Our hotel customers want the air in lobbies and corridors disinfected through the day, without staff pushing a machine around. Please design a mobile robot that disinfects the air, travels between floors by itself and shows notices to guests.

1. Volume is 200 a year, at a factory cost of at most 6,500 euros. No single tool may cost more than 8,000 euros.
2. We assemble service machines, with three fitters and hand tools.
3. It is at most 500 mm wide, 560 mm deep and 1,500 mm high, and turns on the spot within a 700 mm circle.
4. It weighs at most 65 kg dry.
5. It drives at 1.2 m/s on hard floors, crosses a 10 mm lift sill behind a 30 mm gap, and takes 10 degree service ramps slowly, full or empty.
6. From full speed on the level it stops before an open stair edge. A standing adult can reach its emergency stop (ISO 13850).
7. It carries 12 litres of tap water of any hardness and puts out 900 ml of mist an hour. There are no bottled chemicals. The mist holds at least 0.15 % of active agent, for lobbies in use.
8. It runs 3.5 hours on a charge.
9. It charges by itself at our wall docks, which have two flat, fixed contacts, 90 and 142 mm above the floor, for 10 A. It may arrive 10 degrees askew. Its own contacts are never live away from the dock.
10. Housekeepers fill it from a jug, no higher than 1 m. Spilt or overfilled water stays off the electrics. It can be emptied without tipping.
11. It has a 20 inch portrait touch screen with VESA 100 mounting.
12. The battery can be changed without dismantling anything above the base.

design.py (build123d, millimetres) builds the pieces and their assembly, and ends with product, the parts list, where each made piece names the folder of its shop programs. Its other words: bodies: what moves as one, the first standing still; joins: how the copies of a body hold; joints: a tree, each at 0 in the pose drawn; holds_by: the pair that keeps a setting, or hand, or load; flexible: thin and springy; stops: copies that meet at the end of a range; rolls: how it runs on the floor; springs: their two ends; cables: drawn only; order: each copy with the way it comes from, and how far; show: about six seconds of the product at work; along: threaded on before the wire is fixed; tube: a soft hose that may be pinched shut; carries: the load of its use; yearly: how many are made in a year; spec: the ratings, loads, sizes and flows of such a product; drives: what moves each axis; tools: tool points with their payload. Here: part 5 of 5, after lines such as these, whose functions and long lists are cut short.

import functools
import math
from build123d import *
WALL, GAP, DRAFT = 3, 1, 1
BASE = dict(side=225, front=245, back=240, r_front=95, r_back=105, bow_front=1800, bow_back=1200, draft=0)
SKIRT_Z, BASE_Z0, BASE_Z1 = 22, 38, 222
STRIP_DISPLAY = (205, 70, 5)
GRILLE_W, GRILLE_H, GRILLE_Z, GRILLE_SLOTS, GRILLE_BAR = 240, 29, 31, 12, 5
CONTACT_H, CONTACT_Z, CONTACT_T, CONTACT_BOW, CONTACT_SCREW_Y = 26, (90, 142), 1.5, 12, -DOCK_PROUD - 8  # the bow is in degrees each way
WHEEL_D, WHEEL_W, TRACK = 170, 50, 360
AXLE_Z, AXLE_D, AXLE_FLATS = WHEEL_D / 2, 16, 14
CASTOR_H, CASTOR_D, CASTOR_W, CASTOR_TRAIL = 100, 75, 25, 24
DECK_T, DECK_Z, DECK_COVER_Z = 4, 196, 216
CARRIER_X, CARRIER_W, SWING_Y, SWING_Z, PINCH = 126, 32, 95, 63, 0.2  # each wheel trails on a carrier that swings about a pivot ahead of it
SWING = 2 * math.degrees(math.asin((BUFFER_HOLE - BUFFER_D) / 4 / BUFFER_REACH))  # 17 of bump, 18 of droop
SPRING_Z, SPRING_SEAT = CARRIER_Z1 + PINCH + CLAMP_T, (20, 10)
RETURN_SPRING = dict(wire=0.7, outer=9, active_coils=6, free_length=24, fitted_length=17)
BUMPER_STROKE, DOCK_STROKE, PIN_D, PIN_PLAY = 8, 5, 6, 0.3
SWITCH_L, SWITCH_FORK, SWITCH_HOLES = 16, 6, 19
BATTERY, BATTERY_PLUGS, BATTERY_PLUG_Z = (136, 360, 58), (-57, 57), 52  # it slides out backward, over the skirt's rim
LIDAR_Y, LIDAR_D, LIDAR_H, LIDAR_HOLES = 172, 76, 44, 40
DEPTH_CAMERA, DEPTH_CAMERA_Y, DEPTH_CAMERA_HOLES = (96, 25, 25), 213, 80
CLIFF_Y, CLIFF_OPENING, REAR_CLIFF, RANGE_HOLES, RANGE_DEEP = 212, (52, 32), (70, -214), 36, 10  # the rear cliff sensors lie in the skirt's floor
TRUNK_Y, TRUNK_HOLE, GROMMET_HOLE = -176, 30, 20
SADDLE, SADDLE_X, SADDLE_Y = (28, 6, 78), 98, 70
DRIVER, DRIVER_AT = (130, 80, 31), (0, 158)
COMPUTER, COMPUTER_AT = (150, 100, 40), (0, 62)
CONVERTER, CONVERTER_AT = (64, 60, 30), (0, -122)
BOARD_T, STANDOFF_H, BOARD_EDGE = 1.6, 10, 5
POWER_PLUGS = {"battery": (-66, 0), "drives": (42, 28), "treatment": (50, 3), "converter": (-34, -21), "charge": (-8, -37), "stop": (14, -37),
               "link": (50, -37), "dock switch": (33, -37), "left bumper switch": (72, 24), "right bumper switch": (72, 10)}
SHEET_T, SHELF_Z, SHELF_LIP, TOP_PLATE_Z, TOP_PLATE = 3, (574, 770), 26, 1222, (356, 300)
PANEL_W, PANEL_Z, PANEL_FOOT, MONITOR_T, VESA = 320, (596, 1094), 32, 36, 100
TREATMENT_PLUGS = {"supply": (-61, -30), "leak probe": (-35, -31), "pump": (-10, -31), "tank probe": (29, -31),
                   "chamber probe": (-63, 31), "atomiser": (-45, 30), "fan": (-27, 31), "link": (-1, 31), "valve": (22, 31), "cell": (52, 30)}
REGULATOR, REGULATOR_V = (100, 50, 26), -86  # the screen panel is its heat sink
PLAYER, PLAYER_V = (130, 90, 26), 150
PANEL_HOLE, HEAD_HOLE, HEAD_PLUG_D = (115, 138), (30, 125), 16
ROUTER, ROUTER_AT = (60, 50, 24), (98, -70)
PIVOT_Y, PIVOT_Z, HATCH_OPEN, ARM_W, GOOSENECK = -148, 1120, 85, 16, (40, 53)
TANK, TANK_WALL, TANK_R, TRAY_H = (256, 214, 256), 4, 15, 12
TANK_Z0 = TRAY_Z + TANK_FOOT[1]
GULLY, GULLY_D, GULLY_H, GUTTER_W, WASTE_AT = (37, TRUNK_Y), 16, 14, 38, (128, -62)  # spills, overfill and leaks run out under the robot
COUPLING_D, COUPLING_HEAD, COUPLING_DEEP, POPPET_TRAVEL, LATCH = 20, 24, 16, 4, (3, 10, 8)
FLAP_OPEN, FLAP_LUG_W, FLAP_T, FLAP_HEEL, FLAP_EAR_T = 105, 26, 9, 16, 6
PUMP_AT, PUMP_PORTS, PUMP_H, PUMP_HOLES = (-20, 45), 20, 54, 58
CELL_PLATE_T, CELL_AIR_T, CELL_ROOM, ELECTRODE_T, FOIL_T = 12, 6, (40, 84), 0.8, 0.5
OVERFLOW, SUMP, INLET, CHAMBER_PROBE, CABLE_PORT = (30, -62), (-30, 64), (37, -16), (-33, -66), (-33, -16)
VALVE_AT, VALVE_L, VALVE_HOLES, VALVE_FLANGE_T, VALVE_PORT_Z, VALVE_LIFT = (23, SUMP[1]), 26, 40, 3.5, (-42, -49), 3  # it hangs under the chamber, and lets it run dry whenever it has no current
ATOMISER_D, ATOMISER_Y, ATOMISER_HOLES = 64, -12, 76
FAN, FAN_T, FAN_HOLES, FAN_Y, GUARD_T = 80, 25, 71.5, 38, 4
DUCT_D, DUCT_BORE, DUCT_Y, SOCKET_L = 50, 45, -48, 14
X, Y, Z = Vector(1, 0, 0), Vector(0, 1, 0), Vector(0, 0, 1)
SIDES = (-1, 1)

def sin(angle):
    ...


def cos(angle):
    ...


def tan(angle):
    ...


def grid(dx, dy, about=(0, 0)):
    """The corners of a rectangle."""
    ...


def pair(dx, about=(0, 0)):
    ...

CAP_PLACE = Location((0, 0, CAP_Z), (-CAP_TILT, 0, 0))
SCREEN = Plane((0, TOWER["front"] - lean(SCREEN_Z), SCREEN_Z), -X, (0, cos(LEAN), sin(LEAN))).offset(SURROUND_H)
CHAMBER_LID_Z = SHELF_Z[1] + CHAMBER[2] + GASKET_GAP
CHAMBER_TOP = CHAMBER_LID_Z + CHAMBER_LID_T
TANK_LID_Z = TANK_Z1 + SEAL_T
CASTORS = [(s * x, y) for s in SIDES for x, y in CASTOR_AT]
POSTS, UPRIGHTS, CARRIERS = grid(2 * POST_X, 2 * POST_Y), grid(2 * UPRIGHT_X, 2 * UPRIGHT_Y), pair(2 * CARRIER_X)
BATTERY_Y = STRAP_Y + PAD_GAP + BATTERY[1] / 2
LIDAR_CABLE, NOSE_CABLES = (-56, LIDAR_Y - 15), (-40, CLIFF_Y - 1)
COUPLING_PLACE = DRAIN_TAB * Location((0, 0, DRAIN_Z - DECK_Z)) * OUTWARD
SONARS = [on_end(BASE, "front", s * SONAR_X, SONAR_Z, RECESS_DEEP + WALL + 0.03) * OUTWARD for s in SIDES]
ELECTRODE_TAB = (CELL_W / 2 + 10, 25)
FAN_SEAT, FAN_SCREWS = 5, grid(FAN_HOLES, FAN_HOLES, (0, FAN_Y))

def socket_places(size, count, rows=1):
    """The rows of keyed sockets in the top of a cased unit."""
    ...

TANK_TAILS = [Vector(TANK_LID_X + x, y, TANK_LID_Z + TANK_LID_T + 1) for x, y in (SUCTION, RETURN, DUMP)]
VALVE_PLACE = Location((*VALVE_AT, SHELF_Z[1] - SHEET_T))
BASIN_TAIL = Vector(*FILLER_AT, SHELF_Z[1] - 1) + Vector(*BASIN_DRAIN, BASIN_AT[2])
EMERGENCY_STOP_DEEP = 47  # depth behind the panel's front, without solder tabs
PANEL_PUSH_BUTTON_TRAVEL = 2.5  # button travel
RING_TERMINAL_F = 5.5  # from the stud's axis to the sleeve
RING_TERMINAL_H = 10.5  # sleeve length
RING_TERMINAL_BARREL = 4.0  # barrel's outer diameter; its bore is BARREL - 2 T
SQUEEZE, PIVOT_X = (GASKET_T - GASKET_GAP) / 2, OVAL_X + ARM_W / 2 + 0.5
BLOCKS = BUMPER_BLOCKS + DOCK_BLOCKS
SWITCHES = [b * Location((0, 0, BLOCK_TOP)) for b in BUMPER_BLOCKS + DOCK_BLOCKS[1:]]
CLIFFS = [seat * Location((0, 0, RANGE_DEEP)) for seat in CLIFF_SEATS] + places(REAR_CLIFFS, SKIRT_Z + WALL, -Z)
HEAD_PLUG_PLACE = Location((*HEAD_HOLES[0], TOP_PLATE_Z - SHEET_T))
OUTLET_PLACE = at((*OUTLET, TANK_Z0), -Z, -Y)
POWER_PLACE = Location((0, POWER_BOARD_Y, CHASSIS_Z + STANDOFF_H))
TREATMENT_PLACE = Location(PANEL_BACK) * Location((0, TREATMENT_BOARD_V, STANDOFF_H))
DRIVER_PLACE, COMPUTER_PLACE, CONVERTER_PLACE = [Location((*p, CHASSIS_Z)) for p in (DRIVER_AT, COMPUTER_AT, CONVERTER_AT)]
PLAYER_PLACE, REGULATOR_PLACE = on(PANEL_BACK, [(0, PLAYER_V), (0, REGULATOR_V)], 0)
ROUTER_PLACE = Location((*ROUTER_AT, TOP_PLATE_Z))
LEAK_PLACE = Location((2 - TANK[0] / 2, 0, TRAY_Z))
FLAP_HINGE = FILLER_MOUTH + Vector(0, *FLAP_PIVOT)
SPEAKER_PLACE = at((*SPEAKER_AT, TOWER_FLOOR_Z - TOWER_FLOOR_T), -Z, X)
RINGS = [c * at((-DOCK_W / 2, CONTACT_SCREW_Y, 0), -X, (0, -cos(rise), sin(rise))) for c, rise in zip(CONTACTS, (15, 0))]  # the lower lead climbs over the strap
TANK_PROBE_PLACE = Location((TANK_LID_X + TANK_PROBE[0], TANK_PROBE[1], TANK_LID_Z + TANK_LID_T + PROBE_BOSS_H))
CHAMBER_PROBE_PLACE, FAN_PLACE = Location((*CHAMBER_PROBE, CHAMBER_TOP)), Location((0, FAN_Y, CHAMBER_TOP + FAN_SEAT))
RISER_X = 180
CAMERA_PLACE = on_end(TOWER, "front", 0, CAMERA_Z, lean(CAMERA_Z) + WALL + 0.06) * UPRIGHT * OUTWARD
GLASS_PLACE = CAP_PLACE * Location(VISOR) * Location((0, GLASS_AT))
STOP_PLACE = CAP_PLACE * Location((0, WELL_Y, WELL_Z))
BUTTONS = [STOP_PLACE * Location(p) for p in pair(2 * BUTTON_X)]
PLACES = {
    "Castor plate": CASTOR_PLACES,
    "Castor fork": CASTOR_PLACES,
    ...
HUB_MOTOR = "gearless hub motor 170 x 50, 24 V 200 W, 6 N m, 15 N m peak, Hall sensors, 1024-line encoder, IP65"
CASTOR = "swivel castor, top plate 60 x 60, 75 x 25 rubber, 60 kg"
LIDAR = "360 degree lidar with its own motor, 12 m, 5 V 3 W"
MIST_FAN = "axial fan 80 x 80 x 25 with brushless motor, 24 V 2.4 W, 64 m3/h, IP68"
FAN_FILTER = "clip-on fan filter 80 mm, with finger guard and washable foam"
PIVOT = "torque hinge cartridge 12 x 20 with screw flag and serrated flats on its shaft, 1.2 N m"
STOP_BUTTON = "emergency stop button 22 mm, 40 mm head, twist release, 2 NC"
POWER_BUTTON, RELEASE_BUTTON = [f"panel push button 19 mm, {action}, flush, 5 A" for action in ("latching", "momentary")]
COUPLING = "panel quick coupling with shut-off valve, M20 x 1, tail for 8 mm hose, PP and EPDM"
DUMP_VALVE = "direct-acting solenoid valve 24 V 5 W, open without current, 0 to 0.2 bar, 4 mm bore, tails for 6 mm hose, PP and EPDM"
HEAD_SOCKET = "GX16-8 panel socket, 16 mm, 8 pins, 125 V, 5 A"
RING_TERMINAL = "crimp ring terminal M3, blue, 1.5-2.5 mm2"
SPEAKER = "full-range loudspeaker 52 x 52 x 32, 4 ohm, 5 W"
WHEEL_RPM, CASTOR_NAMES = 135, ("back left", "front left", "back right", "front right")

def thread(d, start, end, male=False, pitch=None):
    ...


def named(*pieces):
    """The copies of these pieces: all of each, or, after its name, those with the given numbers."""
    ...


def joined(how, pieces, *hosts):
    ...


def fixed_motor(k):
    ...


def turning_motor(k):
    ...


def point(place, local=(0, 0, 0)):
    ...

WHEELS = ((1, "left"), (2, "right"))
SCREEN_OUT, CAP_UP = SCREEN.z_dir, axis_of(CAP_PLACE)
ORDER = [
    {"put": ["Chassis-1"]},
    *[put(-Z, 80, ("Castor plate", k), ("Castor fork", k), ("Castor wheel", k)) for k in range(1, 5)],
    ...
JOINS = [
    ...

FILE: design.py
    *joined("clamp", "Overflow hose", ("Waste hose clip", 1, 2)), *joined("clamp", "Waste hose", ("Waste hose clip", 3)), *joined("clamp", "Mist duct", "Duct clip"),
    *joined("press", "Drain hose", "Drain elbow", "Drain coupling"), *joined("press", "Overflow hose", "Funnel", "Gully"), *joined("press", "Waste hose", "Gully"), *joined("press", "Mist duct", "Plenum", "Chamber lid"),
    *joined("press", "Suction hose", "Tank lid", "Pump"), *joined("press", "Feed hose", "Pump", ("Hose nipple", 1)),
    *joined("press", "Product hose", ("Hose nipple", 2), "Chamber lid"), *joined("press", "Return hose", "Mist chamber", "Tank lid"),
    *joined("press", "Sump hose", "Mist chamber", "Dump valve"), *joined("press", "Dump hose", "Dump valve", "Tank lid"),
    *joined("glue", "Front shell", ("Shell lug", *range(1, 7)), "Camera", ("Range sensor", 2)), *joined("glue", "Band", ("Shell lug", *range(7, 11))),
    *joined("glue", "Back shell", ("Shell lug", *range(11, 15)), "Tongue", "Hinge block"), *joined("glue", "Hatch", "Oval frame", "Grip"),
    *[[f"{a}-{k}", f"{b}-{k}", how] for k in (1, 2) for a, b, how in (("Oval", "Oval frame", "glue"), ("Hinge arm", "Oval frame", "glue"), ("Pivot shaft", "Hinge arm", "press"))],  # the shaft's serrations are not drawn
    *joined("glue", "Head cap", "Grille", "Head glass"), *joined("glue", "Grille seal", "Grille"), *joined("glue", "Strip display", "Head glass"),
]

PLUG_H = BOARD_T + 6
POWER = {name: point(POWER_PLACE, (*p, PLUG_H)) for name, p in POWER_PLUGS.items()}
TREATMENT = {name: point(TREATMENT_PLACE, (*p, PLUG_H)) for name, p in TREATMENT_PLUGS.items()}
DRIVER_SOCKET, NAV_SOCKET, CONVERTER_SOCKET, PLAYER_SOCKET, REGULATOR_SOCKET, ROUTER_SOCKET = [[point(place, p) for p in socket_places(*unit)] for place, unit in (
    (DRIVER_PLACE, (DRIVER, 5)), (COMPUTER_PLACE, (COMPUTER, 7, 2)), (CONVERTER_PLACE, (CONVERTER, 3)), (PLAYER_PLACE, (PLAYER, 5, 2)), (REGULATOR_PLACE, (REGULATOR, 2)), (ROUTER_PLACE, (ROUTER, 1)))]
BATTERY_SOCKET = [Vector(x, BATTERY_Y - BATTERY[1] / 2 + 5, BATTERY_PLUG_Z) for x in BATTERY_PLUGS]
CHANNEL_X, LANE = SADDLE_X + 5, 7


def to(p, x=None, y=None, z=None):
    return Vector(*[old if new is None else new for old, new in zip(p, (x, y, z))])


def cable(d, *corners, finish="black rubber", last="frame", riding=1):
    """A cable along a chain of corners, each rounded to 3.3 diameters; its last points ride on the body that it ends on."""
    corners = [Vector(c) for c in corners]
    ways = [(b - a).normalized() for a, b in zip(corners, corners[1:])]
    points = [(corners[0], ways[0])]
    for corner, a, b in zip(corners[1:], ways, ways[1:]):
        reach = 3.3 * d * tan(a.get_angle(b) / 2)
        points += [(corner - a * reach, a), (corner + b * reach, b)] * (reach > 0.5)
    points.append((corners[-1], ways[-1]))
    points = [p for k, p in enumerate(points) if k == 0 or (p[0] - points[k - 1][0]).length > 1]
    return {"d": d, "finish": finish, "through": [[last if k >= len(points) - riding else "frame", p, way] for k, (p, way) in enumerate(points)]}


def lane(corners, k):
    """The k-th of six lanes round the middle of a loom that starts upward."""
    corners = [Vector(c) for c in corners]
    ways = [(b - a).normalized() for a, b in zip(corners, corners[1:])]
    points = [corners[0] + Vector(cos(60 * k), sin(60 * k)) * LANE]
    for corner, a, b in zip(corners[1:], ways, ways[1:] + ways[-1:]):
        points.append(points[-1] + a * ((corner - points[-1]).dot(a + b) / a.dot(a + b)))
    return points


def trunk(k, z0, z1):
    """Through the neck, round the tank and up behind the screen."""
    return lane([(0, TRUNK_Y, z0), (0, TRUNK_Y, 325), (-120, TRUNK_Y, 325), (-RISER_X, -120, 325), (-RISER_X, 116, 325), (-PANEL_HOLE[0], PANEL_HOLE[1], 420), (-PANEL_HOLE[0], PANEL_HOLE[1], z1)], k)


def to_head(k, s):
    """From the screen panel up through the top plate."""
    return lane([(s * PANEL_HOLE[0], PANEL_HOLE[1], 1040), (s * PANEL_HOLE[0], PANEL_HOLE[1], 1130), (s * HEAD_HOLE[0], HEAD_HOLE[1], 1180), (s * HEAD_HOLE[0], HEAD_HOLE[1], 1243)], k)


def to_socket(k, z0):
    """Along the trunk and on to the socket in the top plate."""
    low = trunk(k, z0, 1040)
    high = min((to_head(n, -1) for n in range(6)), key=lambda run: (run[0] - low[-1]).length)
    under = point(HEAD_PLUG_PLACE, (0, 0, -12))
    return [*low[:-1], *high[1:-1], (to(high[-1], z=under.Z) + under) / 2]


def service_loop(k, *tail):
    """From the head's plug in a loop that lets the cap be lifted and laid aside."""
    top = point(HEAD_PLUG_PLACE, (0, 0, 42))
    way = [top, top + Z * 18, (-80, 95, 1272), (-150, 70, 1250), (-150, -10, 1240), (-100, -10, 1240), (-100, 36, 1240)]
    return [*[Vector(p) + (Vector(1, -1, 0) * 2.6 if n < 2 else Vector(0, 0, 4.5)) * k for n, p in enumerate(way)], *tail]


def forward(k):
    """From the navigation computer through the left saddle and past the front post."""
    socket, z = NAV_SOCKET[7 + k], 163 + 5 * k
    return [socket, to(socket, z=z), Vector(-CHANNEL_X, socket.Y, z), Vector(-CHANNEL_X, 150, z)]


def to_bumper(side, z):
    """From the power board through the right saddle and past the front post."""
    plug = POWER[side + " bumper switch"]
    return [plug, to(plug, z=z), Vector(CHANNEL_X, plug.Y + 10, z), Vector(CHANNEL_X, 160, z)]


def under_nose(run, dx, dy, z):
    """On through the grommet in the chassis, and down to the height z."""
    hole = Vector(*NOSE_CABLES) + Vector(dx, dy)
    return [*run, to(hole, z=run[-1].Z), to(hole, z=z)]


def over(a, z, b):
    """Up from one socket, across and down into another."""
    return [a, to(a, z=z), to(b, z=z), b]


def out_of(plug, y):
    """Backward out of a socket on the screen panel."""
    return [plug, plug - SCREEN_OUT * (plug.Y - y)]


def into(place, local, way, length):
    return [point(place, Vector(local) - Vector(way) * length), point(place, local)]


SWITCH_LEAD, SONAR_BACK = ((0, -SWITCH_L, 3.5), Y), -16
CELL_TABS = [point(place, (*ELECTRODE_TAB, ELECTRODE_T / 2)) for place in PLACES["Electrode"]]
RING_LEAD = ((RING_TERMINAL_F + RING_TERMINAL_H - 6, 0, RING_TERMINAL_BARREL / 2), -X)

RING_ENDS = [into(place, *RING_LEAD, 14) for place in RINGS]
CLIFF_LEADS = [[into(place, (x, -8, -5), Y, 22) for x in (-6, 6)] for place in CLIFFS[:3]]
DOWN_PANEL = [lane([(*PANEL_HOLE, 900), (*PANEL_HOLE, 540)], k) for k in (3, 0)]

# Rails
#   24 V battery: the pack (35 Ah, 40 A fuse, switched by the power button) feeds the power board by 4 mm2.
#   24 V drives: 30 A fuse and two stop relays in series, each with its own NC contact of the stop button; 4 mm2 to the motor driver, 25 A peak.
#     The power board's controller closes the first, charges the driver through 47 ohm, closes the second, and reads the voltage behind each.
#     It takes its orders from the navigation computer by RS485; after a stop, or 0.1 s without an order, it leaves both open until it is reset on the screen.
#   24 V stop loop: a 1 A fuse behind the converter's fuse feeds the stop button and the relays' coils, 0.1 A.
#   24 V treatment: 7.5 A fuse behind the stop relays; 1.5 mm2 to the regulator (5.2 A at 21 V), which makes a steady 24 V of the pack's 21 to 29.4 V;
#     1.5 mm2 on to the treatment board, 4.3 A.
#   24 V charge: an ideal diode and a 15 A fuse; 1.5 mm2, 10 A. The strips are never live, and the dock wakes a pack that is flat or switched off.
#   12 V: 7.5 A fuse and the converter (10 A); navigation computer 2 A, screen computer with monitor and router 3.5 A.
#   9 V: the treatment board's converter for the cell, 3 A; the red lead takes its plus to the anode.
#   5 V: from each computer for its sensors, and from each board's own converter (1 A) for its controller, switches and probes.
# Loads and inputs
#   Hub motors: phases (15 A peak), Hall sensors and encoder in one cable each, through the hollow axle to the motor driver.
#   The driver takes CAN and 12 V for its logic from the navigation computer. It brakes at 1.2 m/s2, which the tyres hold with a full tank at a friction of 0.4;
#     when stopped it shorts the windings, unless the release button is held; switched off, it lets the wheels roll.
#   Lidar, depth camera, sonars and five cliff sensors: navigation computer. It reverses only to dock, at 0.2 m/s.
#   Bumper and dock switches: the power board's controller.
#   Monitor, strip display, camera, range sensor, speaker, router, and the treatment board's RS485 link: screen computer.
#   Pump 0.2 A (both ways), dump valve 0.2 A, fan 0.1 A, atomiser 2.5 A, cell 3 A and the three probes: treatment board.
#     The pump doses what the atomiser uses, 15 ml/min, so all of the cell's 1.6 g of peroxide an hour leaves in the mist: 0.18 % in 900 ml.
#     It fills the chamber at the same rate, on the dock in the 40 min before a run, so the mist has its full strength from the start.
#     After a run the dump valve lets the chamber run back into the tank, and the reversed pump empties the cell.
CABLES = [
    cable(9, BATTERY_SOCKET[0], to(BATTERY_SOCKET[0], y=-224), to(BATTERY_SOCKET[0], y=-224, z=152), to(POWER["battery"], z=152), POWER["battery"], finish="red rubber"),
    cable(9, POWER["drives"], to(POWER["drives"], z=178), (SADDLE_X - 4, 20, 178), (SADDLE_X - 4, 92, 178), to(DRIVER_SOCKET[3], z=178), DRIVER_SOCKET[3], finish="red rubber"),
    *[cable(7, socket, to(socket, z=162), (s * (SADDLE_X - 4), 92, 145), (s * (SADDLE_X - 4), 40, 145), (s * 88, 0, 134), (s * 88, 0, AXLE_Z), (s * (CARRIER_X - CARRIER_W / 2 + 6), 0, AXLE_Z), last=f"{side} carrier", riding=3)
      for (_, side), s, socket in zip(WHEELS, SIDES, DRIVER_SOCKET[::4])],
    cable(6, *over(POWER["converter"], 152, CONVERTER_SOCKET[0]), finish="red rubber"),
    cable(5, *over(CONVERTER_SOCKET[2], 158, NAV_SOCKET[3])),
    cable(3, POWER["charge"] - X * 2.5, to(POWER["charge"] - X * 2.5, z=138), (-2, -104, 138), (58, -112, 138), (58, -150, 122), (58, RING_ENDS[0][0].Y, 122), *RING_ENDS[0], finish="red rubber", last="dock"),
    cable(3, POWER["charge"] + X * 2.5, to(POWER["charge"] + X * 2.5, z=CONTACT_Z[1]), (4, -98, CONTACT_Z[1]), (48, -104, CONTACT_Z[1]), (48, -124, CONTACT_Z[1]), (48, -156, 130), (48, -184, 130), *RING_ENDS[1], last="dock"),
    cable(4, *over(POWER["link"], 158, NAV_SOCKET[4])),
    cable(3, POWER["dock switch"], to(POWER["dock switch"], z=150), (38, -118, 150), (38, -150, 130), *into(SWITCHES[2], *SWITCH_LEAD, 20)),
    cable(5, *over(NAV_SOCKET[13], 158, DRIVER_SOCKET[2])),
    cable(3, *under_nose(to_bumper("left", 156), -3, 2, 84), (-50, 186, 72), *into(SWITCHES[0], *SWITCH_LEAD, 18)),
    cable(3, *under_nose(to_bumper("right", 152), 3, 3, 82), (-20, 186, 72), *into(SWITCHES[1], *SWITCH_LEAD, 18)),
    cable(3, *under_nose(forward(0), 1, -3, 89), (-24, 182, 93), *CLIFF_LEADS[0][1]),
    cable(3, *forward(1), *into(SONARS[0], (4, 0, SONAR_BACK), Z, 16)),
    cable(3, *into(SONARS[0], (-4, 0, SONAR_BACK), Z, 22)[::-1], *into(SONARS[1], (0, 0, SONAR_BACK), Z, 22)),
    cable(4, *forward(2), (-30, 176, 180), (-30, DEPTH_CAMERA_Y - DEPTH_CAMERA[1] / 2, 180)),
    cable(3, *forward(3), (*LIDAR_CABLE, 180), (*LIDAR_CABLE, DECK_Z + 12), (-35, LIDAR_Y - 14, DECK_Z + 12)),
    cable(3, NAV_SOCKET[5], to(NAV_SOCKET[5], z=166), (CHANNEL_X, 40, 166), (CHANNEL_X, 150, 160), (130, 180, 146), *CLIFF_LEADS[2][0]),
    cable(3, *CLIFF_LEADS[2][1][::-1], (90, 190, 142), (-90, 190, 142), *CLIFF_LEADS[1][0]),
    cable(3, NAV_SOCKET[0], to(NAV_SOCKET[0], z=186), (-CHANNEL_X, -10, 186), (-CHANNEL_X, -165, 186), *into(CLIFFS[3], (-9, 0, -RANGE_DEEP), Z, 140)),
    cable(3, point(CLIFFS[3], (15, 0, -4)), point(CLIFFS[4], (-15, 0, -4))),
    cable(6, POWER["treatment"], to(POWER["treatment"], z=166), (0, -110, 166), *trunk(1, 166, 720), out_of(REGULATOR_SOCKET[0], 116)[1] - X * 44, *out_of(REGULATOR_SOCKET[0], 116)[::-1], finish="red rubber"),
    cable(6, *out_of(REGULATOR_SOCKET[1], 114), *out_of(TREATMENT["supply"], 114)[::-1], finish="red rubber"),
    cable(5, CONVERTER_SOCKET[1], to(CONVERTER_SOCKET[1], z=150), *trunk(3, 150, 860), out_of(PLAYER_SOCKET[0], 116)[1] - Z * 40, *out_of(PLAYER_SOCKET[0], 116)[::-1]),
    cable(5, NAV_SOCKET[2], to(NAV_SOCKET[2], z=158), *trunk(2, 158, 820), out_of(PLAYER_SOCKET[1], 116)[1] - Z * 60, *out_of(PLAYER_SOCKET[1], 116)[::-1], finish="blue rubber"),
    cable(4, POWER["stop"], to(POWER["stop"], z=150), (10, -110, 148), (10, -150, 142), *to_socket(4, 142), finish="yellow rubber"),
    cable(3, BATTERY_SOCKET[1], to(BATTERY_SOCKET[1], y=-214), (60, -214, 148), *to_socket(5, 148)),
    cable(3, DRIVER_SOCKET[1], to(DRIVER_SOCKET[1], z=185), (-10, 0, 185), (20, -150, 178), *to_socket(0, 176)),
    cable(4, *service_loop(0, (-26, 50, 1240), (-26, 100, 1250), *into(STOP_PLACE, (-5, 15, 8 - EMERGENCY_STOP_DEEP), -Y, 24)), finish="yellow rubber"),
    cable(3, *service_loop(1, *into(BUTTONS[0], (0, 0, -36), Z, 22))),
    cable(3, *service_loop(-1, *into(BUTTONS[1], (0, 0, -36), Z, 36))),
    cable(4, *out_of(PLAYER_SOCKET[2], 120), out_of(PLAYER_SOCKET[2], 120)[1] - Z * 60, out_of(TREATMENT["link"], 128)[1] + Z * 60, *out_of(TREATMENT["link"], 128)[::-1]),
    cable(6, *out_of(PLAYER_SOCKET[5], 104), out_of(PLAYER_SOCKET[5], 104)[1] - X * 44, *into(Location(SCREEN), (95, 130, 8 - MONITOR_T), Z, 40)),
    cable(3, *out_of(PLAYER_SOCKET[6], 116), (0, 116, 1030), *to_head(3, 1)[:2], *into(CAMERA_PLACE, (0, 0, -14), Z, 20)),
    cable(4, *out_of(PLAYER_SOCKET[7], 116), (30, 116, 1010), *to_head(1, 1), (70, 140, 1246), (140, 110, 1240), (140, 60, 1250), (90, 90, 1275), *into(GLASS_PLACE, (-40, 0, -STRIP_DISPLAY[2]), Z, 20)),
    cable(5, *out_of(PLAYER_SOCKET[8], 116), (60, 116, 995), *to_head(5, 1)[:-1], to(to_head(5, 1)[-1], z=1266), (ROUTER_AT[0], 110, 1262), to(ROUTER_SOCKET[0], z=1270), ROUTER_SOCKET[0], finish="blue rubber"),
    cable(3, *out_of(PLAYER_SOCKET[3], 120), (50, 120, 925), *DOWN_PANEL[0], (0, 170, 510), *into(PLACES["Range sensor"][1], (0, 0, -RANGE_DEEP), Z, 20)),
    cable(3, *out_of(PLAYER_SOCKET[4], 120), (75, 120, 935), *DOWN_PANEL[1], *into(SPEAKER_PLACE, (0, -22, -19.5), Z, 50)),
    cable(3, *out_of(TREATMENT["pump"], 125), (PUMP_AT[0] - 30, 80, 645), *[(PUMP_AT[0] + dx, PUMP_AT[1] + dy, SHELF_Z[0] + 28) for dx, dy in ((-30, -84), (0, -84), (0, -62))]),
    cable(3, *out_of(TREATMENT["valve"], 102), *into(VALVE_PLACE, (0, 12, -18), -Y, 14)),
    cable(3, *out_of(TREATMENT["tank probe"], 125), *into(TANK_PROBE_PLACE, (0, 0, 10), -Z, 15)),
    cable(3, *out_of(TREATMENT["leak probe"], 110), (-100, 100, 640), (-100, 100, 560), (-133, 20, 560), (-133, 0, 300), point(LEAK_PLACE, (-1, 0, 8))),
    cable(4.5, *out_of(TREATMENT["atomiser"], 100), (-48, 100, 945), (*CABLE_PORT, 945), (*CABLE_PORT, 860), (-24, ATOMISER_Y, 825), (-24, ATOMISER_Y, SHELF_Z[1] + WALL + 26)),
    cable(3, *out_of(TREATMENT["fan"], 100), *into(FAN_PLACE, (-20, FAN / 2, 4), -Y, 22)),
    cable(3, *out_of(TREATMENT["chamber probe"], 108), (-64, 100, 800), (-64, 98, 935), *into(CHAMBER_PROBE_PLACE, (0, 0, 10), -Z, 30)),
    cable(2.5, *out_of(TREATMENT["cell"] + X * 2.5, 105), to(CELL_TABS[0], y=100), CELL_TABS[0], finish="red rubber"),
    cable(2.5, *out_of(TREATMENT["cell"] - X * 2.5, 110), to(CELL_TABS[1], y=104), CELL_TABS[1]),
]

product = {
    "name": "Mobile air-disinfection robot",
    "yearly": 200,
    "pieces": {
        "Chassis": {"folder": "chassis", "material": "mild steel S235", "finish": "black paint"},
        "Castor plate": {"bought": CASTOR, "material": "zinc steel", "finish": "zinc steel", "grams": 86},
        "Castor fork": {"bought": CASTOR, "material": "zinc steel", "finish": "zinc steel", "grams": 150},
        "Castor wheel": {"bought": CASTOR, "material": "rubber", "finish": "dark grey rubber", "grams": 85},
        "Castor bolt": {"bought": "ISO7380 M6x16"},
        "Castor nut": {"bought": "ISO7040 M6"},
        "Swing bracket": {"folder": "swing_bracket", "material": "mild steel S235", "finish": "zinc steel"},
        "Swing bracket screw": {"bought": "ISO7380 M6x8"},
        "Swing sleeve": {"folder": "swing_sleeve", "material": "stainless steel 303", "finish": "stainless steel"},
        "Swing bolt": {"bought": "ISO7380 M8x55"},
        "Swing nut": {"bought": "ISO7040 M8"},
        "Buffer": {"folder": "buffer", "material": "rubber NR", "finish": "black rubber"},
        "Wheel carrier": {"folder": "wheel_carrier", "material": "aluminium 6061-T6", "finish": "aluminium"},
        "Bush": {"bought": "flanged composite bush 12 x 14 x 12, flange 20", "material": "mild steel strip with sintered bronze and PTFE lining", "finish": "tin-plated steel", "grams": 4.9},
        "Axle clamp": {"folder": "axle_clamp", "material": "mild steel S235", "finish": "zinc steel"},
        "Clamp screw": {"bought": "ISO4762 M5x16"},
        "Wheel spring": {"folder": "wheel_spring", "material": "spring steel", "finish": "blackened steel"},
        "Spring seat": {"bought": "nylon spacer 20 x 6.4 x 10", "material": "pa6", "finish": "white plastic", "grams": 3.2},
        "Seat screw": {"bought": "ISO7380 M6x16"},
        "Motor axle": {"bought": HUB_MOTOR, "material": "steel C45", "finish": "steel", "grams": 130},
        "Motor stator": {"bought": HUB_MOTOR, "material": "electrical steel M400-50A", "finish": "steel", "grams": 960},
        "Motor winding": {"bought": HUB_MOTOR, "material": "copper", "finish": "copper", "grams": 480},
        "Motor sensor board": {"bought": HUB_MOTOR, "material": "FR4", "finish": "green plastic", "grams": 15},
        "Motor drum": {"bought": HUB_MOTOR, "material": "aluminium on a steel ring", "finish": "black paint", "grams": 620},
        "Motor magnets": {"bought": HUB_MOTOR, "material": "NdFeB", "finish": "nickel", "grams": 190},
        "Motor cover": {"bought": HUB_MOTOR, "material": "aluminium A380", "finish": "black paint", "grams": 160},
        "Motor tyre": {"bought": HUB_MOTOR, "material": "rubber NR", "finish": "black rubber", "grams": 450},
        "Motor bearing inner": {"bought": HUB_MOTOR, "material": "bearing steel 100Cr6", "finish": "steel", "grams": 12},
        "Motor bearing outer": {"bought": HUB_MOTOR, "material": "bearing steel 100Cr6", "finish": "steel", "grams": 27},
        "Battery": {"bought": "flat lithium-ion battery pack 24 V 35 Ah with common-port protection board that a charger wakes, thermistor, 40 A fuse and switch input", "material": "lithium-ion cells in a case", "finish": "#1f5fbf plastic", "grams": 5500},
        "Battery strap": {"folder": "battery_strap", "material": "steel DC01", "finish": "zinc steel"},
        "Strap screw": {"bought": "ISO7380 M4x8"},
        "Battery pad": {"bought": "self-adhesive foam strip 25 x 3, cut to 120", "material": "foam", "finish": "black foam", "grams": 1},
        "Battery felt": {"bought": "self-adhesive felt strip 20 x 4, cut to 300", "material": "felt", "finish": "dark grey felt", "grams": 6},
        "Battery tray": {"folder": "battery_tray", "material": "steel DC01", "finish": "zinc steel"},
        "Tray screw": {"bought": "ISO7380 M4x6"},
        "Bumper block": {"folder": "bumper_block", "material": "PA12", "finish": "black plastic"},
        "Dock block": {"folder": "dock_block", "material": "PA12", "finish": "black plastic"},
        "Block screw": {"bought": "ISO7380 M4x20"},
        "Apron screw": {"bought": "ISO7380 M4x10"},
        "Slot switch": {"bought": "slotted optical switch 5 to 24 V, 5 mm slot, NPN 100 mA", "material": "PBT", "finish": "black plastic", "grams": 3},
        "Switch screw": {"bought": "TAPPING 2.9x9.5"},
        "Return spring": {"folder": "return_spring", "material": "stainless steel 304", "finish": "stainless steel"},
        "Guide pin": {"bought": "shoulder screw 6 x 60, M5, ISO 7379, 12.9", "material": "alloy steel 12.9", "finish": "blackened steel", "grams": 17, "threads": [thread(5, (0, 0, -2.4), (0, 0, -9.5), True)]},
        "Pin insert": {"bought": "INSERT M5x8"},
        "Bumper": {"folder": "bumper", "material": "ABS", "finish": "#f1ede4 paint"},
        "Bumper ledge": {"folder": "bumper_ledge", "material": "ABS", "finish": "#f1ede4 paint"},
        "Bumper beam": {"folder": "bumper_beam", "material": "PA12", "finish": "black plastic"},
        "Dock carrier": {"folder": "dock_carrier", "material": "PA12", "finish": "#c9c2b8 paint"},
        "Charging strip": {"folder": "charging_strip", "material": "brass C260", "finish": "nickel"},
        "Ring terminal": {"bought": RING_TERMINAL, "material": "copper, tinned", "finish": "tin", "grams": 0.59},
        "Ring sleeve": {"bought": RING_TERMINAL, "material": "pvc", "finish": "blue plastic", "grams": 0.09},
        "Strip insert": {"bought": "INSERT M3x6"},
        "Strip screw": {"bought": "ISO7380 M3x8", "finish": "stainless steel"},
        "Standoff": {"bought": "male-female hexagon standoff M3 x 10 + 6, 5.5 across flats, brass", "material": "brass", "finish": "brass", "grams": 2.23, "threads": [thread(3, (0, 0, -0.75), (0, 0, -6), True), thread(3, (0, 0, 10), (0, 0, 4))]},
        "Power board": {"folder": "power_board", "material": "FR4", "finish": "green plastic"},
        "Treatment board": {"folder": "treatment_board", "material": "FR4", "finish": "green plastic"},
        "Board screw": {"bought": "ISO7380 M3x6"},
        "Motor driver": {"bought": "two-axis servo driver for hub motors, 24 V, 15 A an axis, 30 A peak, CAN, short-circuit brake with release input", "material": "aluminium 6063-T6", "finish": "black paint", "grams": 420},
        "Navigation computer": {"bought": "fanless navigation computer 12 V 15 W with inertial unit, CAN, two RS485 ports, USB and Ethernet", "material": "aluminium 6063-T6", "finish": "dark grey paint", "grams": 700},
        "Converter": {"bought": "potted DC converter 24 V to 12 V, 10 A", "material": "aluminium A380", "finish": "aluminium", "grams": 260},
        "Unit screw": {"bought": "ISO7380 M3x6"},
        "Range sensor": {"bought": "time-of-flight range sensor 5 V 0.5 W, 10 mm to 2 m, 25 degree cone, RS485", "material": "ABS", "finish": "black plastic", "grams": 8},
        "Look-ahead sensor": {"bought": "laser time-of-flight range sensor 5 V 0.5 W, 8 m, 2 degree beam, 100 Hz, RS485", "material": "ABS", "finish": "black plastic", "grams": 8},
        "Cliff screw": {"bought": "ISO7380 M3x6"},
        "Base post": {"folder": "base_post", "material": "aluminium 6061-T6", "finish": "aluminium"},
        "Post screw": {"bought": "ISO7380 M8x16"},
        "Side foot": {"folder": "side_foot", "material": "aluminium 6061-T6", "finish": "aluminium"},
        "Side foot screw": {"bought": "ISO7380 M8x16"},
        "Post stud": {"bought": "ROD M8x95"},  # set in its post with thread locker
        "Deck": {"folder": "deck", "material": "mild steel S235", "finish": "black paint"},
        "Deck nut": {"bought": "ISO4032 M8"},
        "Lidar base": {"bought": LIDAR, "material": "ABS", "finish": "black plastic", "grams": 130, "threads": [thread(3, (*p, 0), (*p, 7)) for p in grid(LIDAR_HOLES, LIDAR_HOLES)]},
        "Lidar head": {"bought": LIDAR, "material": "ABS", "finish": "black plastic", "grams": 60},
        "Depth camera": {"bought": "infrared depth camera, USB 5 V 2 W", "material": "aluminium 6063-T6", "finish": "dark grey paint", "grams": 75, "threads": [thread(3, (*p, 0), (*p, -6)) for p in pair(DEPTH_CAMERA_HOLES)]},
        "Sensor screw": {"bought": "ISO7380 M3x8"},
        "Trunk grommet": {"bought": "rubber grommet for a 30 mm hole, 30 x 24, 3 mm panel", "material": "rubber EPDM", "finish": "black rubber", "grams": 3, "flexible": True},
        "Deck grommet": {"bought": "rubber grommet for a 30 mm hole, 30 x 24, 4 mm panel", "material": "rubber EPDM", "finish": "black rubber", "grams": 3.3, "flexible": True},
        "Saddle": {"bought": "self-adhesive nylon wire saddle 24 x 74", "material": "pa6", "finish": "white plastic", "grams": 3},  # its latch and the ties that bind the looms to it are left out
        "Floor grommet": {"bought": "rubber grommet for a 30 mm hole, 30 x 24, 5 mm panel", "material": "rubber EPDM", "finish": "black rubber", "grams": 3.6, "flexible": True},
        "Lidar grommet": {"bought": "rubber grommet with a narrow flange, 20 x 15, 4 mm panel", "material": "rubber EPDM", "finish": "black rubber", "grams": 1.4, "flexible": True},
        "Drain coupling": {"bought": COUPLING, "material": "PP", "finish": "white plastic", "grams": 9, "threads": [thread(COUPLING_D, (0, 0, 0), (0, 0, -COUPLING_DEEP), True, 1)]},
        "Drain poppet": {"bought": COUPLING, "material": "PP", "finish": "white plastic", "grams": 0.4},
        "Drain nut": {"bought": COUPLING, "material": "PP", "finish": "white plastic", "grams": 0.7, "threads": [thread(COUPLING_D, (0, 0, 0), (0, 0, 4), False, 1)]},
        "Right cheek": {"folder": "right_cheek", "material": "PA12", "finish": "#f1ede4 paint"},
        "Left cheek": {"folder": "left_cheek", "material": "PA12", "finish": "#f1ede4 paint"},
        "Sensor window": {"folder": "sensor_window", "material": "PC", "finish": "#17161a plastic"},  # black, but clear to infrared
        "Sonar": {"bought": "ultrasonic sensor 16 mm, 12 V 0.3 W, RS485", "material": "ABS", "finish": "black plastic", "grams": 12},
        "Cheek screw": {"bought": "ISO7380 M4x8"},
        "Neck": {"folder": "neck", "material": "ABS", "finish": "#a9a4a6 paint"},
        "Neck screw": {"bought": "ISO7380 M4x8"},
        "Deck pillar": {"bought": "male-female hexagon standoff M4 x 20 + 8, 7 across flats, brass", "material": "brass", "finish": "brass", "grams": 7.21, "threads": [thread(4, (0, 0, -1.05), (0, 0, -8), True), thread(4, (0, 0, 20), (0, 0, 12))]},
        "Deck cover": {"folder": "deck_cover", "material": "ABS", "finish": "#17161a plastic"},
        "Deck cover screw": {"bought": "ISO7380 M4x10", "finish": "blackened steel"},
        "Right shell": {"folder": "right_shell", "material": "ABS", "finish": "#f1ede4 paint"},
        "Left shell": {"folder": "left_shell", "material": "ABS", "finish": "#f1ede4 paint"},
        "Rear cover": {"folder": "rear_cover", "material": "ABS", "finish": "#f1ede4 paint"},
        "Side screw": {"bought": "ISO7380 M4x8", "finish": "stainless steel"},
        "Cover screw": {"bought": "ISO7380 M4x8", "finish": "stainless steel"},
        "Pan pillar": {"bought": "male-female hexagon standoff M4 x 70 + 8, 7 across flats, brass", "material": "brass", "finish": "brass", "grams": 25, "threads": [thread(4, (0, 0, -1.05), (0, 0, -8), True), thread(4, (0, 0, 70), (0, 0, 62))]},
        "Skirt pan": {"folder": "skirt_pan", "material": "ABS", "finish": "#221a24 plastic"},
        "Pan screw": {"bought": "ISO7380 M4x8"},
        "Neck post": {"folder": "neck_post", "material": "aluminium 6061-T6", "finish": "black paint"},
        "Tower floor": {"folder": "tower_floor", "material": "aluminium 5052-H32", "finish": "black paint"},
        "Tower nut": {"bought": "ISO7040 M8"},
        "Upright": {"folder": "upright", "material": "aluminium 6063-T6", "finish": "aluminium"},
        "Upright screw": {"bought": "ISO7380 M5x16"},
        "Speaker frame": {"bought": SPEAKER, "material": "zinc steel", "finish": "zinc steel", "grams": 67},
        "Speaker magnet": {"bought": SPEAKER, "material": "hard ferrite", "finish": "black ferrite", "grams": 37},
        "Speaker cone": {"bought": SPEAKER, "material": "paper", "finish": "black paper", "grams": 1.4, "flexible": True},
        "Speaker terminals": {"bought": SPEAKER, "material": "tinned brass on fibre board", "finish": "tin", "grams": 0.4},
        "Speaker screw": {"bought": "ISO7380 M3x6"},
        "Drip tray": {"folder": "drip_tray", "material": "ABS", "finish": "light grey plastic"},
        "Gully": {"folder": "gully", "material": "PA12", "finish": "white plastic"},
        "Tank foot": {"bought": "self-adhesive rubber foot 30 x 25", "material": "rubber EPDM", "finish": "black rubber", "grams": 21},
        "Leak probe": {"bought": "water leak probe with two electrodes, 5 V", "material": "ABS", "finish": "blue plastic", "grams": 3},
        "Tank": {"folder": "tank", "material": "HDPE", "finish": "#e6ebee plastic"},
        "Outlet seal": {"bought": "push-in pipe-to-tank seal for 10 mm pipe", "material": "rubber EPDM", "finish": "black rubber", "grams": 2, "flexible": True},
        "Drain elbow": {"bought": "push-in tank elbow 10 mm, tail for 8 mm hose, PP", "material": "PP", "finish": "white plastic", "grams": 2},
        "Filler seal": {"bought": "push-in pipe-to-tank seal for 40 mm pipe", "material": "rubber EPDM", "finish": "black rubber", "grams": 8, "flexible": True},
        "Lid seal": {"bought": "push-in pipe-to-tank seal for 50 mm pipe", "material": "rubber EPDM", "finish": "black rubber", "grams": 10, "flexible": True},
        "Tank lid": {"folder": "tank_lid", "material": "PA12", "finish": "blue plastic"},
        "Suction tube": {"bought": "silicone suction hose 6 x 9, 245 long, with weighted foot strainer", "material": "silicone", "finish": "#dfe6e8 rubber", "grams": 14},  # it bends, so the lid comes out under the shelf
        "Tank probe": {"bought": "ultrasonic level sensor 10 mm, range 30 to 300 mm, 5 V, analogue", "material": "PVC", "finish": "black plastic", "grams": 8},
        "Tank rod": {"bought": "ROD M6x310"},
        "Tank bar": {"folder": "tank_bar", "material": "stainless steel 304", "finish": "stainless steel"},
        "Rod nut": {"bought": "ISO4032 M6"},
        "Tank nut": {"bought": "ISO7040 M6"},
        "Slot nut": {"bought": "T-slot nut for 20 mm profile, slot 6, M5, with ball, steel", "material": "zinc steel", "finish": "zinc steel", "grams": 2.5, "threads": [thread(5, (0, 0, 1), (0, 0, -3.6))]},
        "Slot screw": {"bought": "ISO7380 M5x8"},
        "Pump shelf": {"folder": "pump_shelf", "material": "aluminium 5052-H32", "finish": "aluminium"},
        "Pump": {"bought": "reversible peristaltic dosing pump 24 V 5 W, 100 ml/min", "material": "PP and steel", "finish": "#2a6db5 plastic", "grams": 210},
        "Pump screw": {"bought": "ISO7380 M3x6"},
        "Filler pipe": {"folder": "filler_pipe", "material": "PVC", "finish": "grey plastic"},
        "Cell shelf": {"folder": "cell_shelf", "material": "aluminium 5052-H32", "finish": "aluminium"},
        "Cell body": {"folder": "cell_body", "material": "acrylic", "finish": "clear"},
        "Cell gasket": {"folder": "cell_gasket", "material": "rubber EPDM", "finish": "black rubber"},
        "Electrode": {"folder": "electrode", "material": "titanium grade 2", "finish": "titanium"},
        "Resin wafer": {"bought": "porous cation-exchange resin wafer, cut to 40 x 84 x 15", "material": "sulphonated polystyrene", "finish": "#c98a3a plastic", "grams": 45},
        "Anode": {"bought": "cation membrane with iridium oxide anode on platinised titanium felt 70 x 120, cut to size", "material": "titanium felt and membrane", "finish": "dark grey felt", "grams": 9},  # the membrane keeps the peroxide from the anode
        "Cathode": {"bought": "watertight PTFE-bonded carbon gas diffusion electrode 70 x 120, cut to size", "material": "carbon cloth", "finish": "black felt", "grams": 4},  # water on one face, air on the other: the peroxide forms in the water
        "Bolt sleeve": {"bought": "glass-epoxy insulating tube 6 x 4.2, cut to 21", "material": "FR4", "finish": "#b9c48a plastic", "grams": 0.6},  # sets the gaskets' squeeze
        "Cell air plate": {"folder": "cell_air_plate", "material": "aluminium 6061-T6", "finish": "aluminium"},
        "Cell bracket": {"folder": "cell_bracket", "material": "aluminium 5052-H32", "finish": "aluminium"},
        "Splash wall": {"folder": "splash_wall", "material": "aluminium 5052-H32", "finish": "aluminium"},
        "Cell bolt": {"bought": "ISO4762 M4x45", "material": "stainless steel 316", "finish": "stainless steel"},
        "Cell nut": {"bought": "ISO10511 M4", "material": "stainless steel 316", "finish": "stainless steel"},
        "Hose nipple": {"bought": "hose barb fitting M6 with sealing ring, hose 6 mm, straight, PP", "material": "PP", "finish": "white plastic", "grams": 1, "threads": [thread(6, (0, 0, 0), (0, 0, -7), True)]},  # the O-ring sunk in its shoulder is not drawn
        "Cell screw": {"bought": "ISO7380 M3x6"},
        "Mist chamber": {"folder": "mist_chamber", "material": "ABS", "finish": "white plastic"},
        "Atomiser": {"bought": "submersible ultrasonic atomiser, three discs, 24 V 60 W, 1.7 MHz, 900 ml/h, with dry-run cut-out", "material": "stainless steel 316", "finish": "stainless steel", "grams": 260},
        "Atomiser screw": {"bought": "TAPPING 2.9x9.5", "material": "stainless steel 316", "finish": "stainless steel"},
        "Chamber gasket": {"folder": "chamber_gasket", "material": "rubber EPDM", "finish": "black rubber"},
        "Chamber lid": {"folder": "chamber_lid", "material": "ABS", "finish": "white plastic"},
        "Chamber insert": {"bought": "INSERT M3x6"},
        "Chamber lid screw": {"bought": "ISO7380 M3x10", "material": "stainless steel 316", "finish": "stainless steel"},
        "Chamber probe": {"bought": "conductive level probe 85 mm, 5 V", "material": "stainless steel 316", "finish": "stainless steel", "grams": 20},
        "Small grommet": {"bought": "rubber grommet for a 10 mm hole, 10 x 5, 4 mm panel", "material": "rubber EPDM", "finish": "black rubber", "grams": 0.6, "flexible": True},
        "Fan insert": {"bought": "INSERT M4x6"},
        "Fan frame": {"bought": MIST_FAN, "material": "pbt, glass-filled", "finish": "black plastic", "grams": 55},
        "Fan rotor": {"bought": MIST_FAN, "material": "pbt, glass-filled", "finish": "dark grey plastic", "grams": 35},
        "Fan guard": {"bought": FAN_FILTER, "material": "ABS", "finish": "black plastic", "grams": 18},  # guard and clip-on frame are drawn as one
        "Filter foam": {"bought": FAN_FILTER, "material": "foam", "finish": "dark grey foam", "grams": 1},
        "Fan screw": {"bought": "ISO7380 M4x35", "finish": "stainless steel"},
        "Chamber screw": {"bought": "TAPPING 2.9x13"},
        "Dump valve": {"bought": DUMP_VALVE, "material": "PP and steel", "finish": "white plastic", "grams": 80},
        "Dump plunger": {"bought": DUMP_VALVE, "material": "stainless steel 430", "finish": "stainless steel", "grams": 11},
        "Valve screw": {"bought": "ISO7380 M3x6", "material": "stainless steel 316", "finish": "stainless steel"},
        "Foot screw": {"bought": "ISO7380 M3x8"},
        "Funnel": {"folder": "funnel", "material": "PA12", "finish": "white plastic"},
        "Filler flap": {"folder": "filler_flap", "material": "PA12", "finish": "blue plastic"},
        "Flap screw": {"bought": "ISO4762 M4x45", "material": "stainless steel 304", "finish": "stainless steel"},
        "Flap nut": {"bought": "ISO10511 M4", "material": "stainless steel 304", "finish": "stainless steel"},
        "Suction hose": {"bought": "silicone hose 6 x 9", "material": "silicone", "finish": "#dfe6e8 rubber", "grams": 12, "tube": 9},
        "Feed hose": {"bought": "silicone hose 6 x 9", "material": "silicone", "finish": "#dfe6e8 rubber", "grams": 12, "tube": 9},
        "Product hose": {"bought": "silicone hose 6 x 9", "material": "silicone", "finish": "#dfe6e8 rubber", "grams": 12, "tube": 9},
        "Sump hose": {"bought": "silicone hose 6 x 9", "material": "silicone", "finish": "#dfe6e8 rubber", "grams": 3, "tube": 9},
        "Dump hose": {"bought": "silicone hose 6 x 9", "material": "silicone", "finish": "#dfe6e8 rubber", "grams": 8, "tube": 9},
        "Return hose": {"bought": "silicone hose 8 x 12", "material": "silicone", "finish": "#dfe6e8 rubber", "grams": 18, "tube": 12},
        "Drain hose": {"bought": "silicone hose 8 x 12", "material": "silicone", "finish": "#dfe6e8 rubber", "grams": 29, "tube": 12},
        "Overflow hose": {"bought": "silicone hose 12 x 16", "material": "silicone", "finish": "#dfe6e8 rubber", "grams": 58, "tube": 16},
        "Waste hose": {"bought": "silicone hose 12 x 16", "material": "silicone", "finish": "#dfe6e8 rubber", "grams": 38, "tube": 16},
        "Hose clip": {"bought": "ear clip for 9 mm hose", "material": "stainless steel 304", "finish": "stainless steel", "grams": 0.6},
        "Return hose clip": {"bought": "ear clip for 12 mm hose", "material": "stainless steel 304", "finish": "stainless steel", "grams": 0.9},
        "Waste hose clip": {"bought": "ear clip for 16 mm hose", "material": "stainless steel 304", "finish": "stainless steel", "grams": 1.2},
        "Screen panel": {"folder": "screen_panel", "material": "aluminium 5052-H32", "finish": "aluminium"},
        "Monitor": {"bought": "open-frame portrait touch monitor, 20 inch, 12 V 20 W, VESA 100", "material": "glass and steel", "finish": "#1b1b30 plastic", "grams": 3300, "threads": [thread(4, (*p, -MONITOR_T), (*p, 8 - MONITOR_T)) for p in grid(VESA, VESA)]},
        "Monitor screw": {"bought": "ISO7380 M4x10"},
        "Screen computer": {"bought": "fanless Android computer 12 V 10 W, two display outputs, two RS485 ports, USB, two Ethernet ports, 5 W amplifier", "material": "aluminium 6063-T6", "finish": "dark grey paint", "grams": 380},
        "Regulator": {"bought": "potted buck-boost DC converter 18 to 36 V in, 24 V 6 A out, 94 % efficient", "material": "aluminium A380", "finish": "aluminium", "grams": 280},
        "Top plate": {"folder": "top_plate", "material": "aluminium 5052-H32", "finish": "aluminium"},
        "Mist duct": {"bought": "corrugated silicone duct hose 45 x 50 with plain cuffs", "material": "silicone", "finish": "grey rubber", "grams": 150, "tube": DUCT_D},  # its folds are not drawn
        "Duct clip": {"bought": "worm-drive band clip for 50 mm hose, 5 x 0.6", "material": "stainless steel 304", "finish": "stainless steel", "grams": 4, "flexible": True},  # its worm is not drawn
        "Plenum": {"folder": "plenum", "material": "ABS", "finish": "#5a5560 plastic"},
        "Plenum bracket": {"folder": "plenum_bracket", "material": "aluminium 5052-H32", "finish": "aluminium"},
        "Head socket": {"bought": HEAD_SOCKET, "material": "zinc", "finish": "nickel", "grams": 9, "threads": [thread(HEAD_PLUG_D, (0, 0, 0), (0, 0, 11.5), True, 1)]},
        "Head socket nut": {"bought": HEAD_SOCKET, "material": "nickel brass", "finish": "nickel", "grams": 1.3, "threads": [thread(HEAD_PLUG_D, (0, 0, 0), (0, 0, 2), False, 1)]},
        "Head plug": {"bought": "GX16-8 cable plug, 8 contacts, 125 V, 5 A", "material": "zinc", "finish": "nickel", "grams": 16, "threads": [thread(HEAD_PLUG_D, (0, 0, 6.5), (0, 0, 11.5), False, 1)]},
        "Router": {"bought": "4G router with two aerials, 12 V 4 W over its network cable", "material": "aluminium 6063-T6", "finish": "black paint", "grams": 150},
        "Cap bracket": {"folder": "cap_bracket", "material": "aluminium 5052-H32", "finish": "aluminium"},
        "Bracket screw": {"bought": "ISO7380 M3x6"},
        "Front shell": {"folder": "front_shell", "material": "ABS", "finish": "#f1ede4 paint"},
        "Camera": {"bought": "USB camera module 5 V 1 W", "material": "ABS", "finish": "black plastic", "grams": 15},
        "Band": {"folder": "band", "material": "ABS", "finish": "#f1ede4 paint"},
        "Back shell": {"folder": "back_shell", "material": "ABS", "finish": "#7d7a82 paint"},
        "Shell lug": {"folder": "shell_lug", "material": "ABS", "finish": "white plastic"},
        "Clinch nut": {"bought": "CLINCH M4"},
        "Lug screw": {"bought": "ISO7380 M4x8"},
        "Locating screw": {"bought": "ISO7380 M4x8"},  # the back shell's middle lugs drop over their tips
        "Tongue": {"folder": "tongue", "material": "ABS", "finish": "#17161a plastic"},
        "Hatch": {"folder": "hatch", "material": "ABS", "finish": "#7d7a82 paint"},
        "Oval": {"folder": "oval", "material": "acrylic", "finish": "#77747d plastic"},  # smoked
        "Grip": {"folder": "grip", "material": "PA12", "finish": "#5c5a66 paint"},
        "Oval frame": {"folder": "oval_frame", "material": "ABS", "finish": "#17161a plastic"},
        "Hinge arm": {"folder": "hinge_arm", "material": "PA6-GF30", "finish": "black plastic"},
        "Hinge block": {"folder": "hinge_block", "material": "PA12", "finish": "black plastic"},
        "Pivot housing": {"bought": PIVOT, "material": "zinc", "finish": "zinc", "grams": 14},
        "Pivot shaft": {"bought": PIVOT, "material": "steel C45", "finish": "steel", "grams": 11},
        "Pivot screw": {"bought": "TAPPING 2.9x9.5"},
        "Head cap": {"folder": "head_cap", "material": "ABS", "finish": "#f1ede4 paint"},
        "Grille": {"folder": "grille", "material": "PA12", "finish": "#d8d0c6 paint"},
        "Grille seal": {"bought": "self-adhesive closed-cell EPDM foam sealing tape 5 x 4", "material": "foam", "finish": "black foam", "grams": 2},
        "Head glass": {"folder": "head_glass", "material": "acrylic", "finish": "#0d0d1c plastic"},  # tinted
        "Strip display": {"bought": "bar display 7.9 inch, 1280 x 400, 5 V 2 W", "material": "glass", "finish": "#4d6078 plastic", "grams": 130},
        "Stop body": {"bought": STOP_BUTTON, "material": "pa6", "finish": "yellow plastic", "grams": 14, "threads": [thread(22, (0, 0, -13), (0, 0, -0.5), True, 1.5)]},
        "Stop head": {"bought": STOP_BUTTON, "material": "pa6", "finish": "red plastic", "grams": 14},
        "Stop nut": {"bought": STOP_BUTTON, "material": "pa6", "finish": "grey plastic", "grams": 4, "threads": [thread(22, (0, 0, -8), (0, 0, -2), False, 1.5)]},
        "Stop contacts": {"bought": STOP_BUTTON, "material": "pa6", "finish": "grey plastic", "grams": 28},
        "Power button body": {"bought": POWER_BUTTON, "material": "stainless steel 304", "finish": "stainless steel", "grams": 21.6, "threads": [thread(19, (0, 0, 0), (0, 0, -16), True, 1)]},
        "Power button": {"bought": POWER_BUTTON, "material": "stainless steel 304", "finish": "stainless steel", "grams": 3.6},
        "Power button nut": {"bought": POWER_BUTTON, "material": "nickel brass", "finish": "nickel", "grams": 4.2, "threads": [thread(19, (0, 0, -2), (0, 0, -5), False, 1)]},
        "Release button body": {"bought": RELEASE_BUTTON, "material": "stainless steel 304", "finish": "stainless steel", "grams": 21.6, "threads": [thread(19, (0, 0, 0), (0, 0, -16), True, 1)]},
        "Release button": {"bought": RELEASE_BUTTON, "material": "stainless steel 304", "finish": "stainless steel", "grams": 3.6},
        "Release button nut": {"bought": RELEASE_BUTTON, "material": "nickel brass", "finish": "nickel", "grams": 4.2, "threads": [thread(19, (0, 0, -2), (0, 0, -5), False, 1)]},
        "Cap screw": {"bought": "ISO7380 M4x10", "finish": "stainless steel"},
    },

    "bodies": {
        "frame": ["Chassis-1"],
        **{f"{side} carrier": named(("Wheel carrier", k), ("Axle clamp", k), ("Clamp screw", *range(4 * k - 3, 4 * k + 1)), ("Bush", 2 * k - 1, 2 * k), ("Spring seat", k), ("Seat screw", k), *fixed_motor(k)) for k, side in WHEELS},
        **{f"{side} wheel": named(*turning_motor(k)) for k, side in WHEELS},
        **{f"{name} {part}": [f"Castor {piece}-{k}"] for k, name in enumerate(CASTOR_NAMES, 1) for part, piece in (("fork", "fork"), ("castor", "wheel"))},
        "bumper": named("Bumper", "Bumper ledge", "Bumper beam", ("Pin insert", 1, 2), ("Guide pin", 1, 2)),
        "dock": named("Dock carrier", "Charging strip", "Strip insert", "Strip screw", "Ring terminal", "Ring sleeve", ("Pin insert", 3, 4), ("Guide pin", 3, 4)),
        "hatch": named("Hatch", "Oval", "Oval frame", "Grip", "Hinge arm", "Pivot shaft"),
        "lidar": ["Lidar head-1"], "fan": ["Fan rotor-1"], "flap": ["Filler flap-1"], "stop": ["Stop head-1"],
        "power": ["Power button-1"], "release": ["Release button-1"], "drain": ["Drain poppet-1"], "dump": ["Dump plunger-1"],
    },
    "joins": JOINS,
    "joints": [
        *[joint for (k, side), s in zip(WHEELS, SIDES) for joint in (
            {"name": f"{side} suspension", "type": "hinge", "on": "frame", "moves": f"{side} carrier", "at": [s * CARRIER_X, SWING_Y, SWING_Z], "axis": [-1, 0, 0], "range": [-SWING, SWING]},
            {"name": f"{side} wheel", "type": "hinge", "on": f"{side} carrier", "moves": f"{side} wheel", "at": [s * TRACK / 2, 0, AXLE_Z], "axis": [-1, 0, 0]})],
        *[joint for name, (x, y) in zip(CASTOR_NAMES, CASTORS) for joint in (
            {"name": f"{name} swivel", "type": "hinge", "on": "frame", "moves": f"{name} fork", "at": [x, y, CASTOR_H], "axis": [0, 0, 1]},
            {"name": f"{name} castor", "type": "hinge", "on": f"{name} fork", "moves": f"{name} castor", "at": [x, y - CASTOR_TRAIL, CASTOR_D / 2], "axis": [-1, 0, 0]})],
        {"name": "bumper", "type": "slide", "on": "frame", "moves": "bumper", "at": point(BLOCKS[0]), "axis": [0, -1, 0], "range": [0, BUMPER_STROKE]},
        {"name": "dock", "type": "slide", "on": "frame", "moves": "dock", "at": point(BLOCKS[2]), "axis": [0, 1, 0], "range": [0, DOCK_STROKE]},
        {"name": "drain", "type": "slide", "on": "frame", "moves": "drain", "at": point(COUPLING_PLACE, (0, 0, 4)), "axis": [1, 0, 0], "range": [0, POPPET_TRAVEL], "holds_by": ["Drain coupling-1", "Drain poppet-1"]},
        {"name": "dump", "type": "slide", "on": "frame", "moves": "dump", "at": point(VALVE_PLACE, (0, 0, -24)), "axis": [0, 0, -1], "range": [0, VALVE_LIFT]},
        {"name": "hatch", "type": "hinge", "on": "frame", "moves": "hatch", "at": [PIVOT_X, PIVOT_Y, PIVOT_Z], "axis": [-1, 0, 0], "range": [0, HATCH_OPEN], "holds_by": ["Pivot housing-1", "Pivot shaft-1"]},
        {"name": "lidar", "type": "hinge", "on": "frame", "moves": "lidar", "at": [0, LIDAR_Y, DECK_Z + 26], "axis": [0, 0, 1]},
        {"name": "fan", "type": "hinge", "on": "frame", "moves": "fan", "at": [0, FAN_Y, CHAMBER_TOP + FAN_SEAT + 10], "axis": [0, 0, 1]},
        {"name": "flap", "type": "hinge", "on": "frame", "moves": "flap", "at": FLAP_HINGE, "axis": [-1, 0, 0], "range": [0, FLAP_OPEN], "holds_by": "hand"},
        {"name": "stop", "type": "slide", "on": "frame", "moves": "stop", "at": point(STOP_PLACE), "axis": -CAP_UP, "range": [0, 5], "holds_by": ["Stop body-1", "Stop head-1"]},
        *[{"name": name.lower(), "type": "slide", "on": "frame", "moves": name.lower(), "at": point(place, (0, 0, 2)), "axis": -CAP_UP, "range": [0, PANEL_PUSH_BUTTON_TRAVEL],
           "holds_by": [f"{name} button body-1", f"{name} button-1"]} for name, place in zip(("Power", "Release"), BUTTONS)],  # the release button's own spring returns it
    ],
    "stops": [
        *[{"joint": f"{side} suspension", "at": s * SWING, "between": [f"Wheel carrier-{k}", f"Buffer-{4 * k - 1}"]} for k, side in WHEELS for s in SIDES],
        {"joint": "bumper", "at": 0, "between": ["Guide pin-1", "Bumper block-1"]},
        {"joint": "bumper", "at": BUMPER_STROKE, "between": ["Bumper beam-1", "Buffer-9"]},
        {"joint": "dock", "at": 0, "between": ["Guide pin-3", "Dock block-1"]},
        {"joint": "dock", "at": DOCK_STROKE, "between": ["Dock carrier-1", "Dock block-1"]},
        *[{"joint": "flap", "at": end, "between": ["Filler flap-1", "Funnel-1"]} for end in (0, FLAP_OPEN)],
        {"joint": "hatch", "at": 0, "between": ["Hatch-1", "Tongue-5"]},
        {"joint": "hatch", "at": HATCH_OPEN, "between": ["Hinge arm-1", "Hinge block-1"]},
    ],
    "springs": [
        *[{"copy": f"Wheel spring-{k}", "from": ["frame", [x, y, DECK_Z - DECK_T]], "to": [f"{side} carrier", [x, y, SPRING_Z]]} for (k, side), (x, y) in zip(WHEELS, CARRIERS)],
        *[{"copy": f"Return spring-{k}", "from": ["frame", point(block)], "to": ["bumper" if k < 3 else "dock", point(block, (0, RETURN_SPRING["fitted_length"], 0))]} for k, block in enumerate(BLOCKS, 1)],
    ],
    "drives": [
        *[{"joint": f"{side} wheel", "by": [f"Motor stator-{k}", f"Motor drum-{k}"], "rated": 6, "peak": 15, "speed": 6 * WHEEL_RPM} for k, side in WHEELS],
        {"joint": "fan", "by": ["Fan frame-1", "Fan rotor-1"], "rated": 0.004, "peak": 0.008, "speed": 6 * 3000},
        {"joint": "lidar", "by": ["Lidar base-1", "Lidar head-1"], "rated": 0.005, "peak": 0.01, "speed": 6 * 600},
        {"joint": "dump", "by": ["Dump valve-1", "Dump plunger-1"], "rated": 4, "peak": 4, "speed": 100},
    ],
    "tools": [{"on": "Tank-1", "at": [0, 0, TANK_Z0 + TANK[2] / 2], "payload_kg": 12}],
    "carries": [{"on": ["Tank-1"], "newtons": 120}],
    "rolls": {"along": [0, 1, 0], "wheels": [*[[f"{side} wheel", f"Motor tyre-{k}"] for k, side in WHEELS], *[[f"{name} castor", f"Castor wheel-{k}"] for k, name in enumerate(CASTOR_NAMES, 1)]]},
    "cables": CABLES,
    "order": ORDER,
    "show": [
        {"move": {"hatch": HATCH_OPEN}, "seconds": 1},
        {"move": {"flap": FLAP_OPEN}, "seconds": 0.5},
        {"move": {"flap": 0}, "seconds": 0.5},
        {"move": {"hatch": 0, "dump": VALVE_LIFT, "lidar": 360, "fan": 720}, "seconds": 1},
        {"move": {"roll": 700, "lidar": 1440, "fan": 2880}, "seconds": 2},
        {"move": {"roll": 0, "lidar": 2520, "fan": 5040}, "seconds": 2},
        {"move": {"dock": DOCK_STROKE, "dump": 0}, "seconds": 0.5},
    ],
    "spec": {
        "size": [2 * BASE["side"], None, 1350],
        "grams": 55000,
        "volts": 24, "watts": 230, "run_hours": 3.5,
        "flows": [
            {"of": "water", "bar": 0.3, "in": to(TANK_TAILS[0], z=TANK_Z0 + 20), "out": [*INLET, CHAMBER_LID_Z + 2], "bore": 3},
            {"of": "water", "bar": 0.03, "in": [*SUMP, SHELF_Z[1] + 1], "out": to(TANK_TAILS[2], z=TANK_LID_Z + 2), "open": {"dump": 0}, "shut": {"dump": VALVE_LIFT}, "bore": 2.5},
            {"of": "water", "bar": 0.04, "in": point(OUTLET_PLACE), "out": point(COUPLING_PLACE, (0, 0, 17)), "open": {"drain": POPPET_TRAVEL}, "shut": {"drain": 0}, "bore": 2},
            {"of": "water", "bar": 0, "in": BASIN_TAIL - Z * 2, "out": [*WASTE_AT, SKIRT_Z + 5], "bore": 8},
            {"of": "air", "bar": 0.0003, "in": point(FAN_PLACE, (18, 18, -3)), "out": point(CAP_PLACE, (10, -186, GRILLE_Z)), "bore": 12},
        ],
    },
}
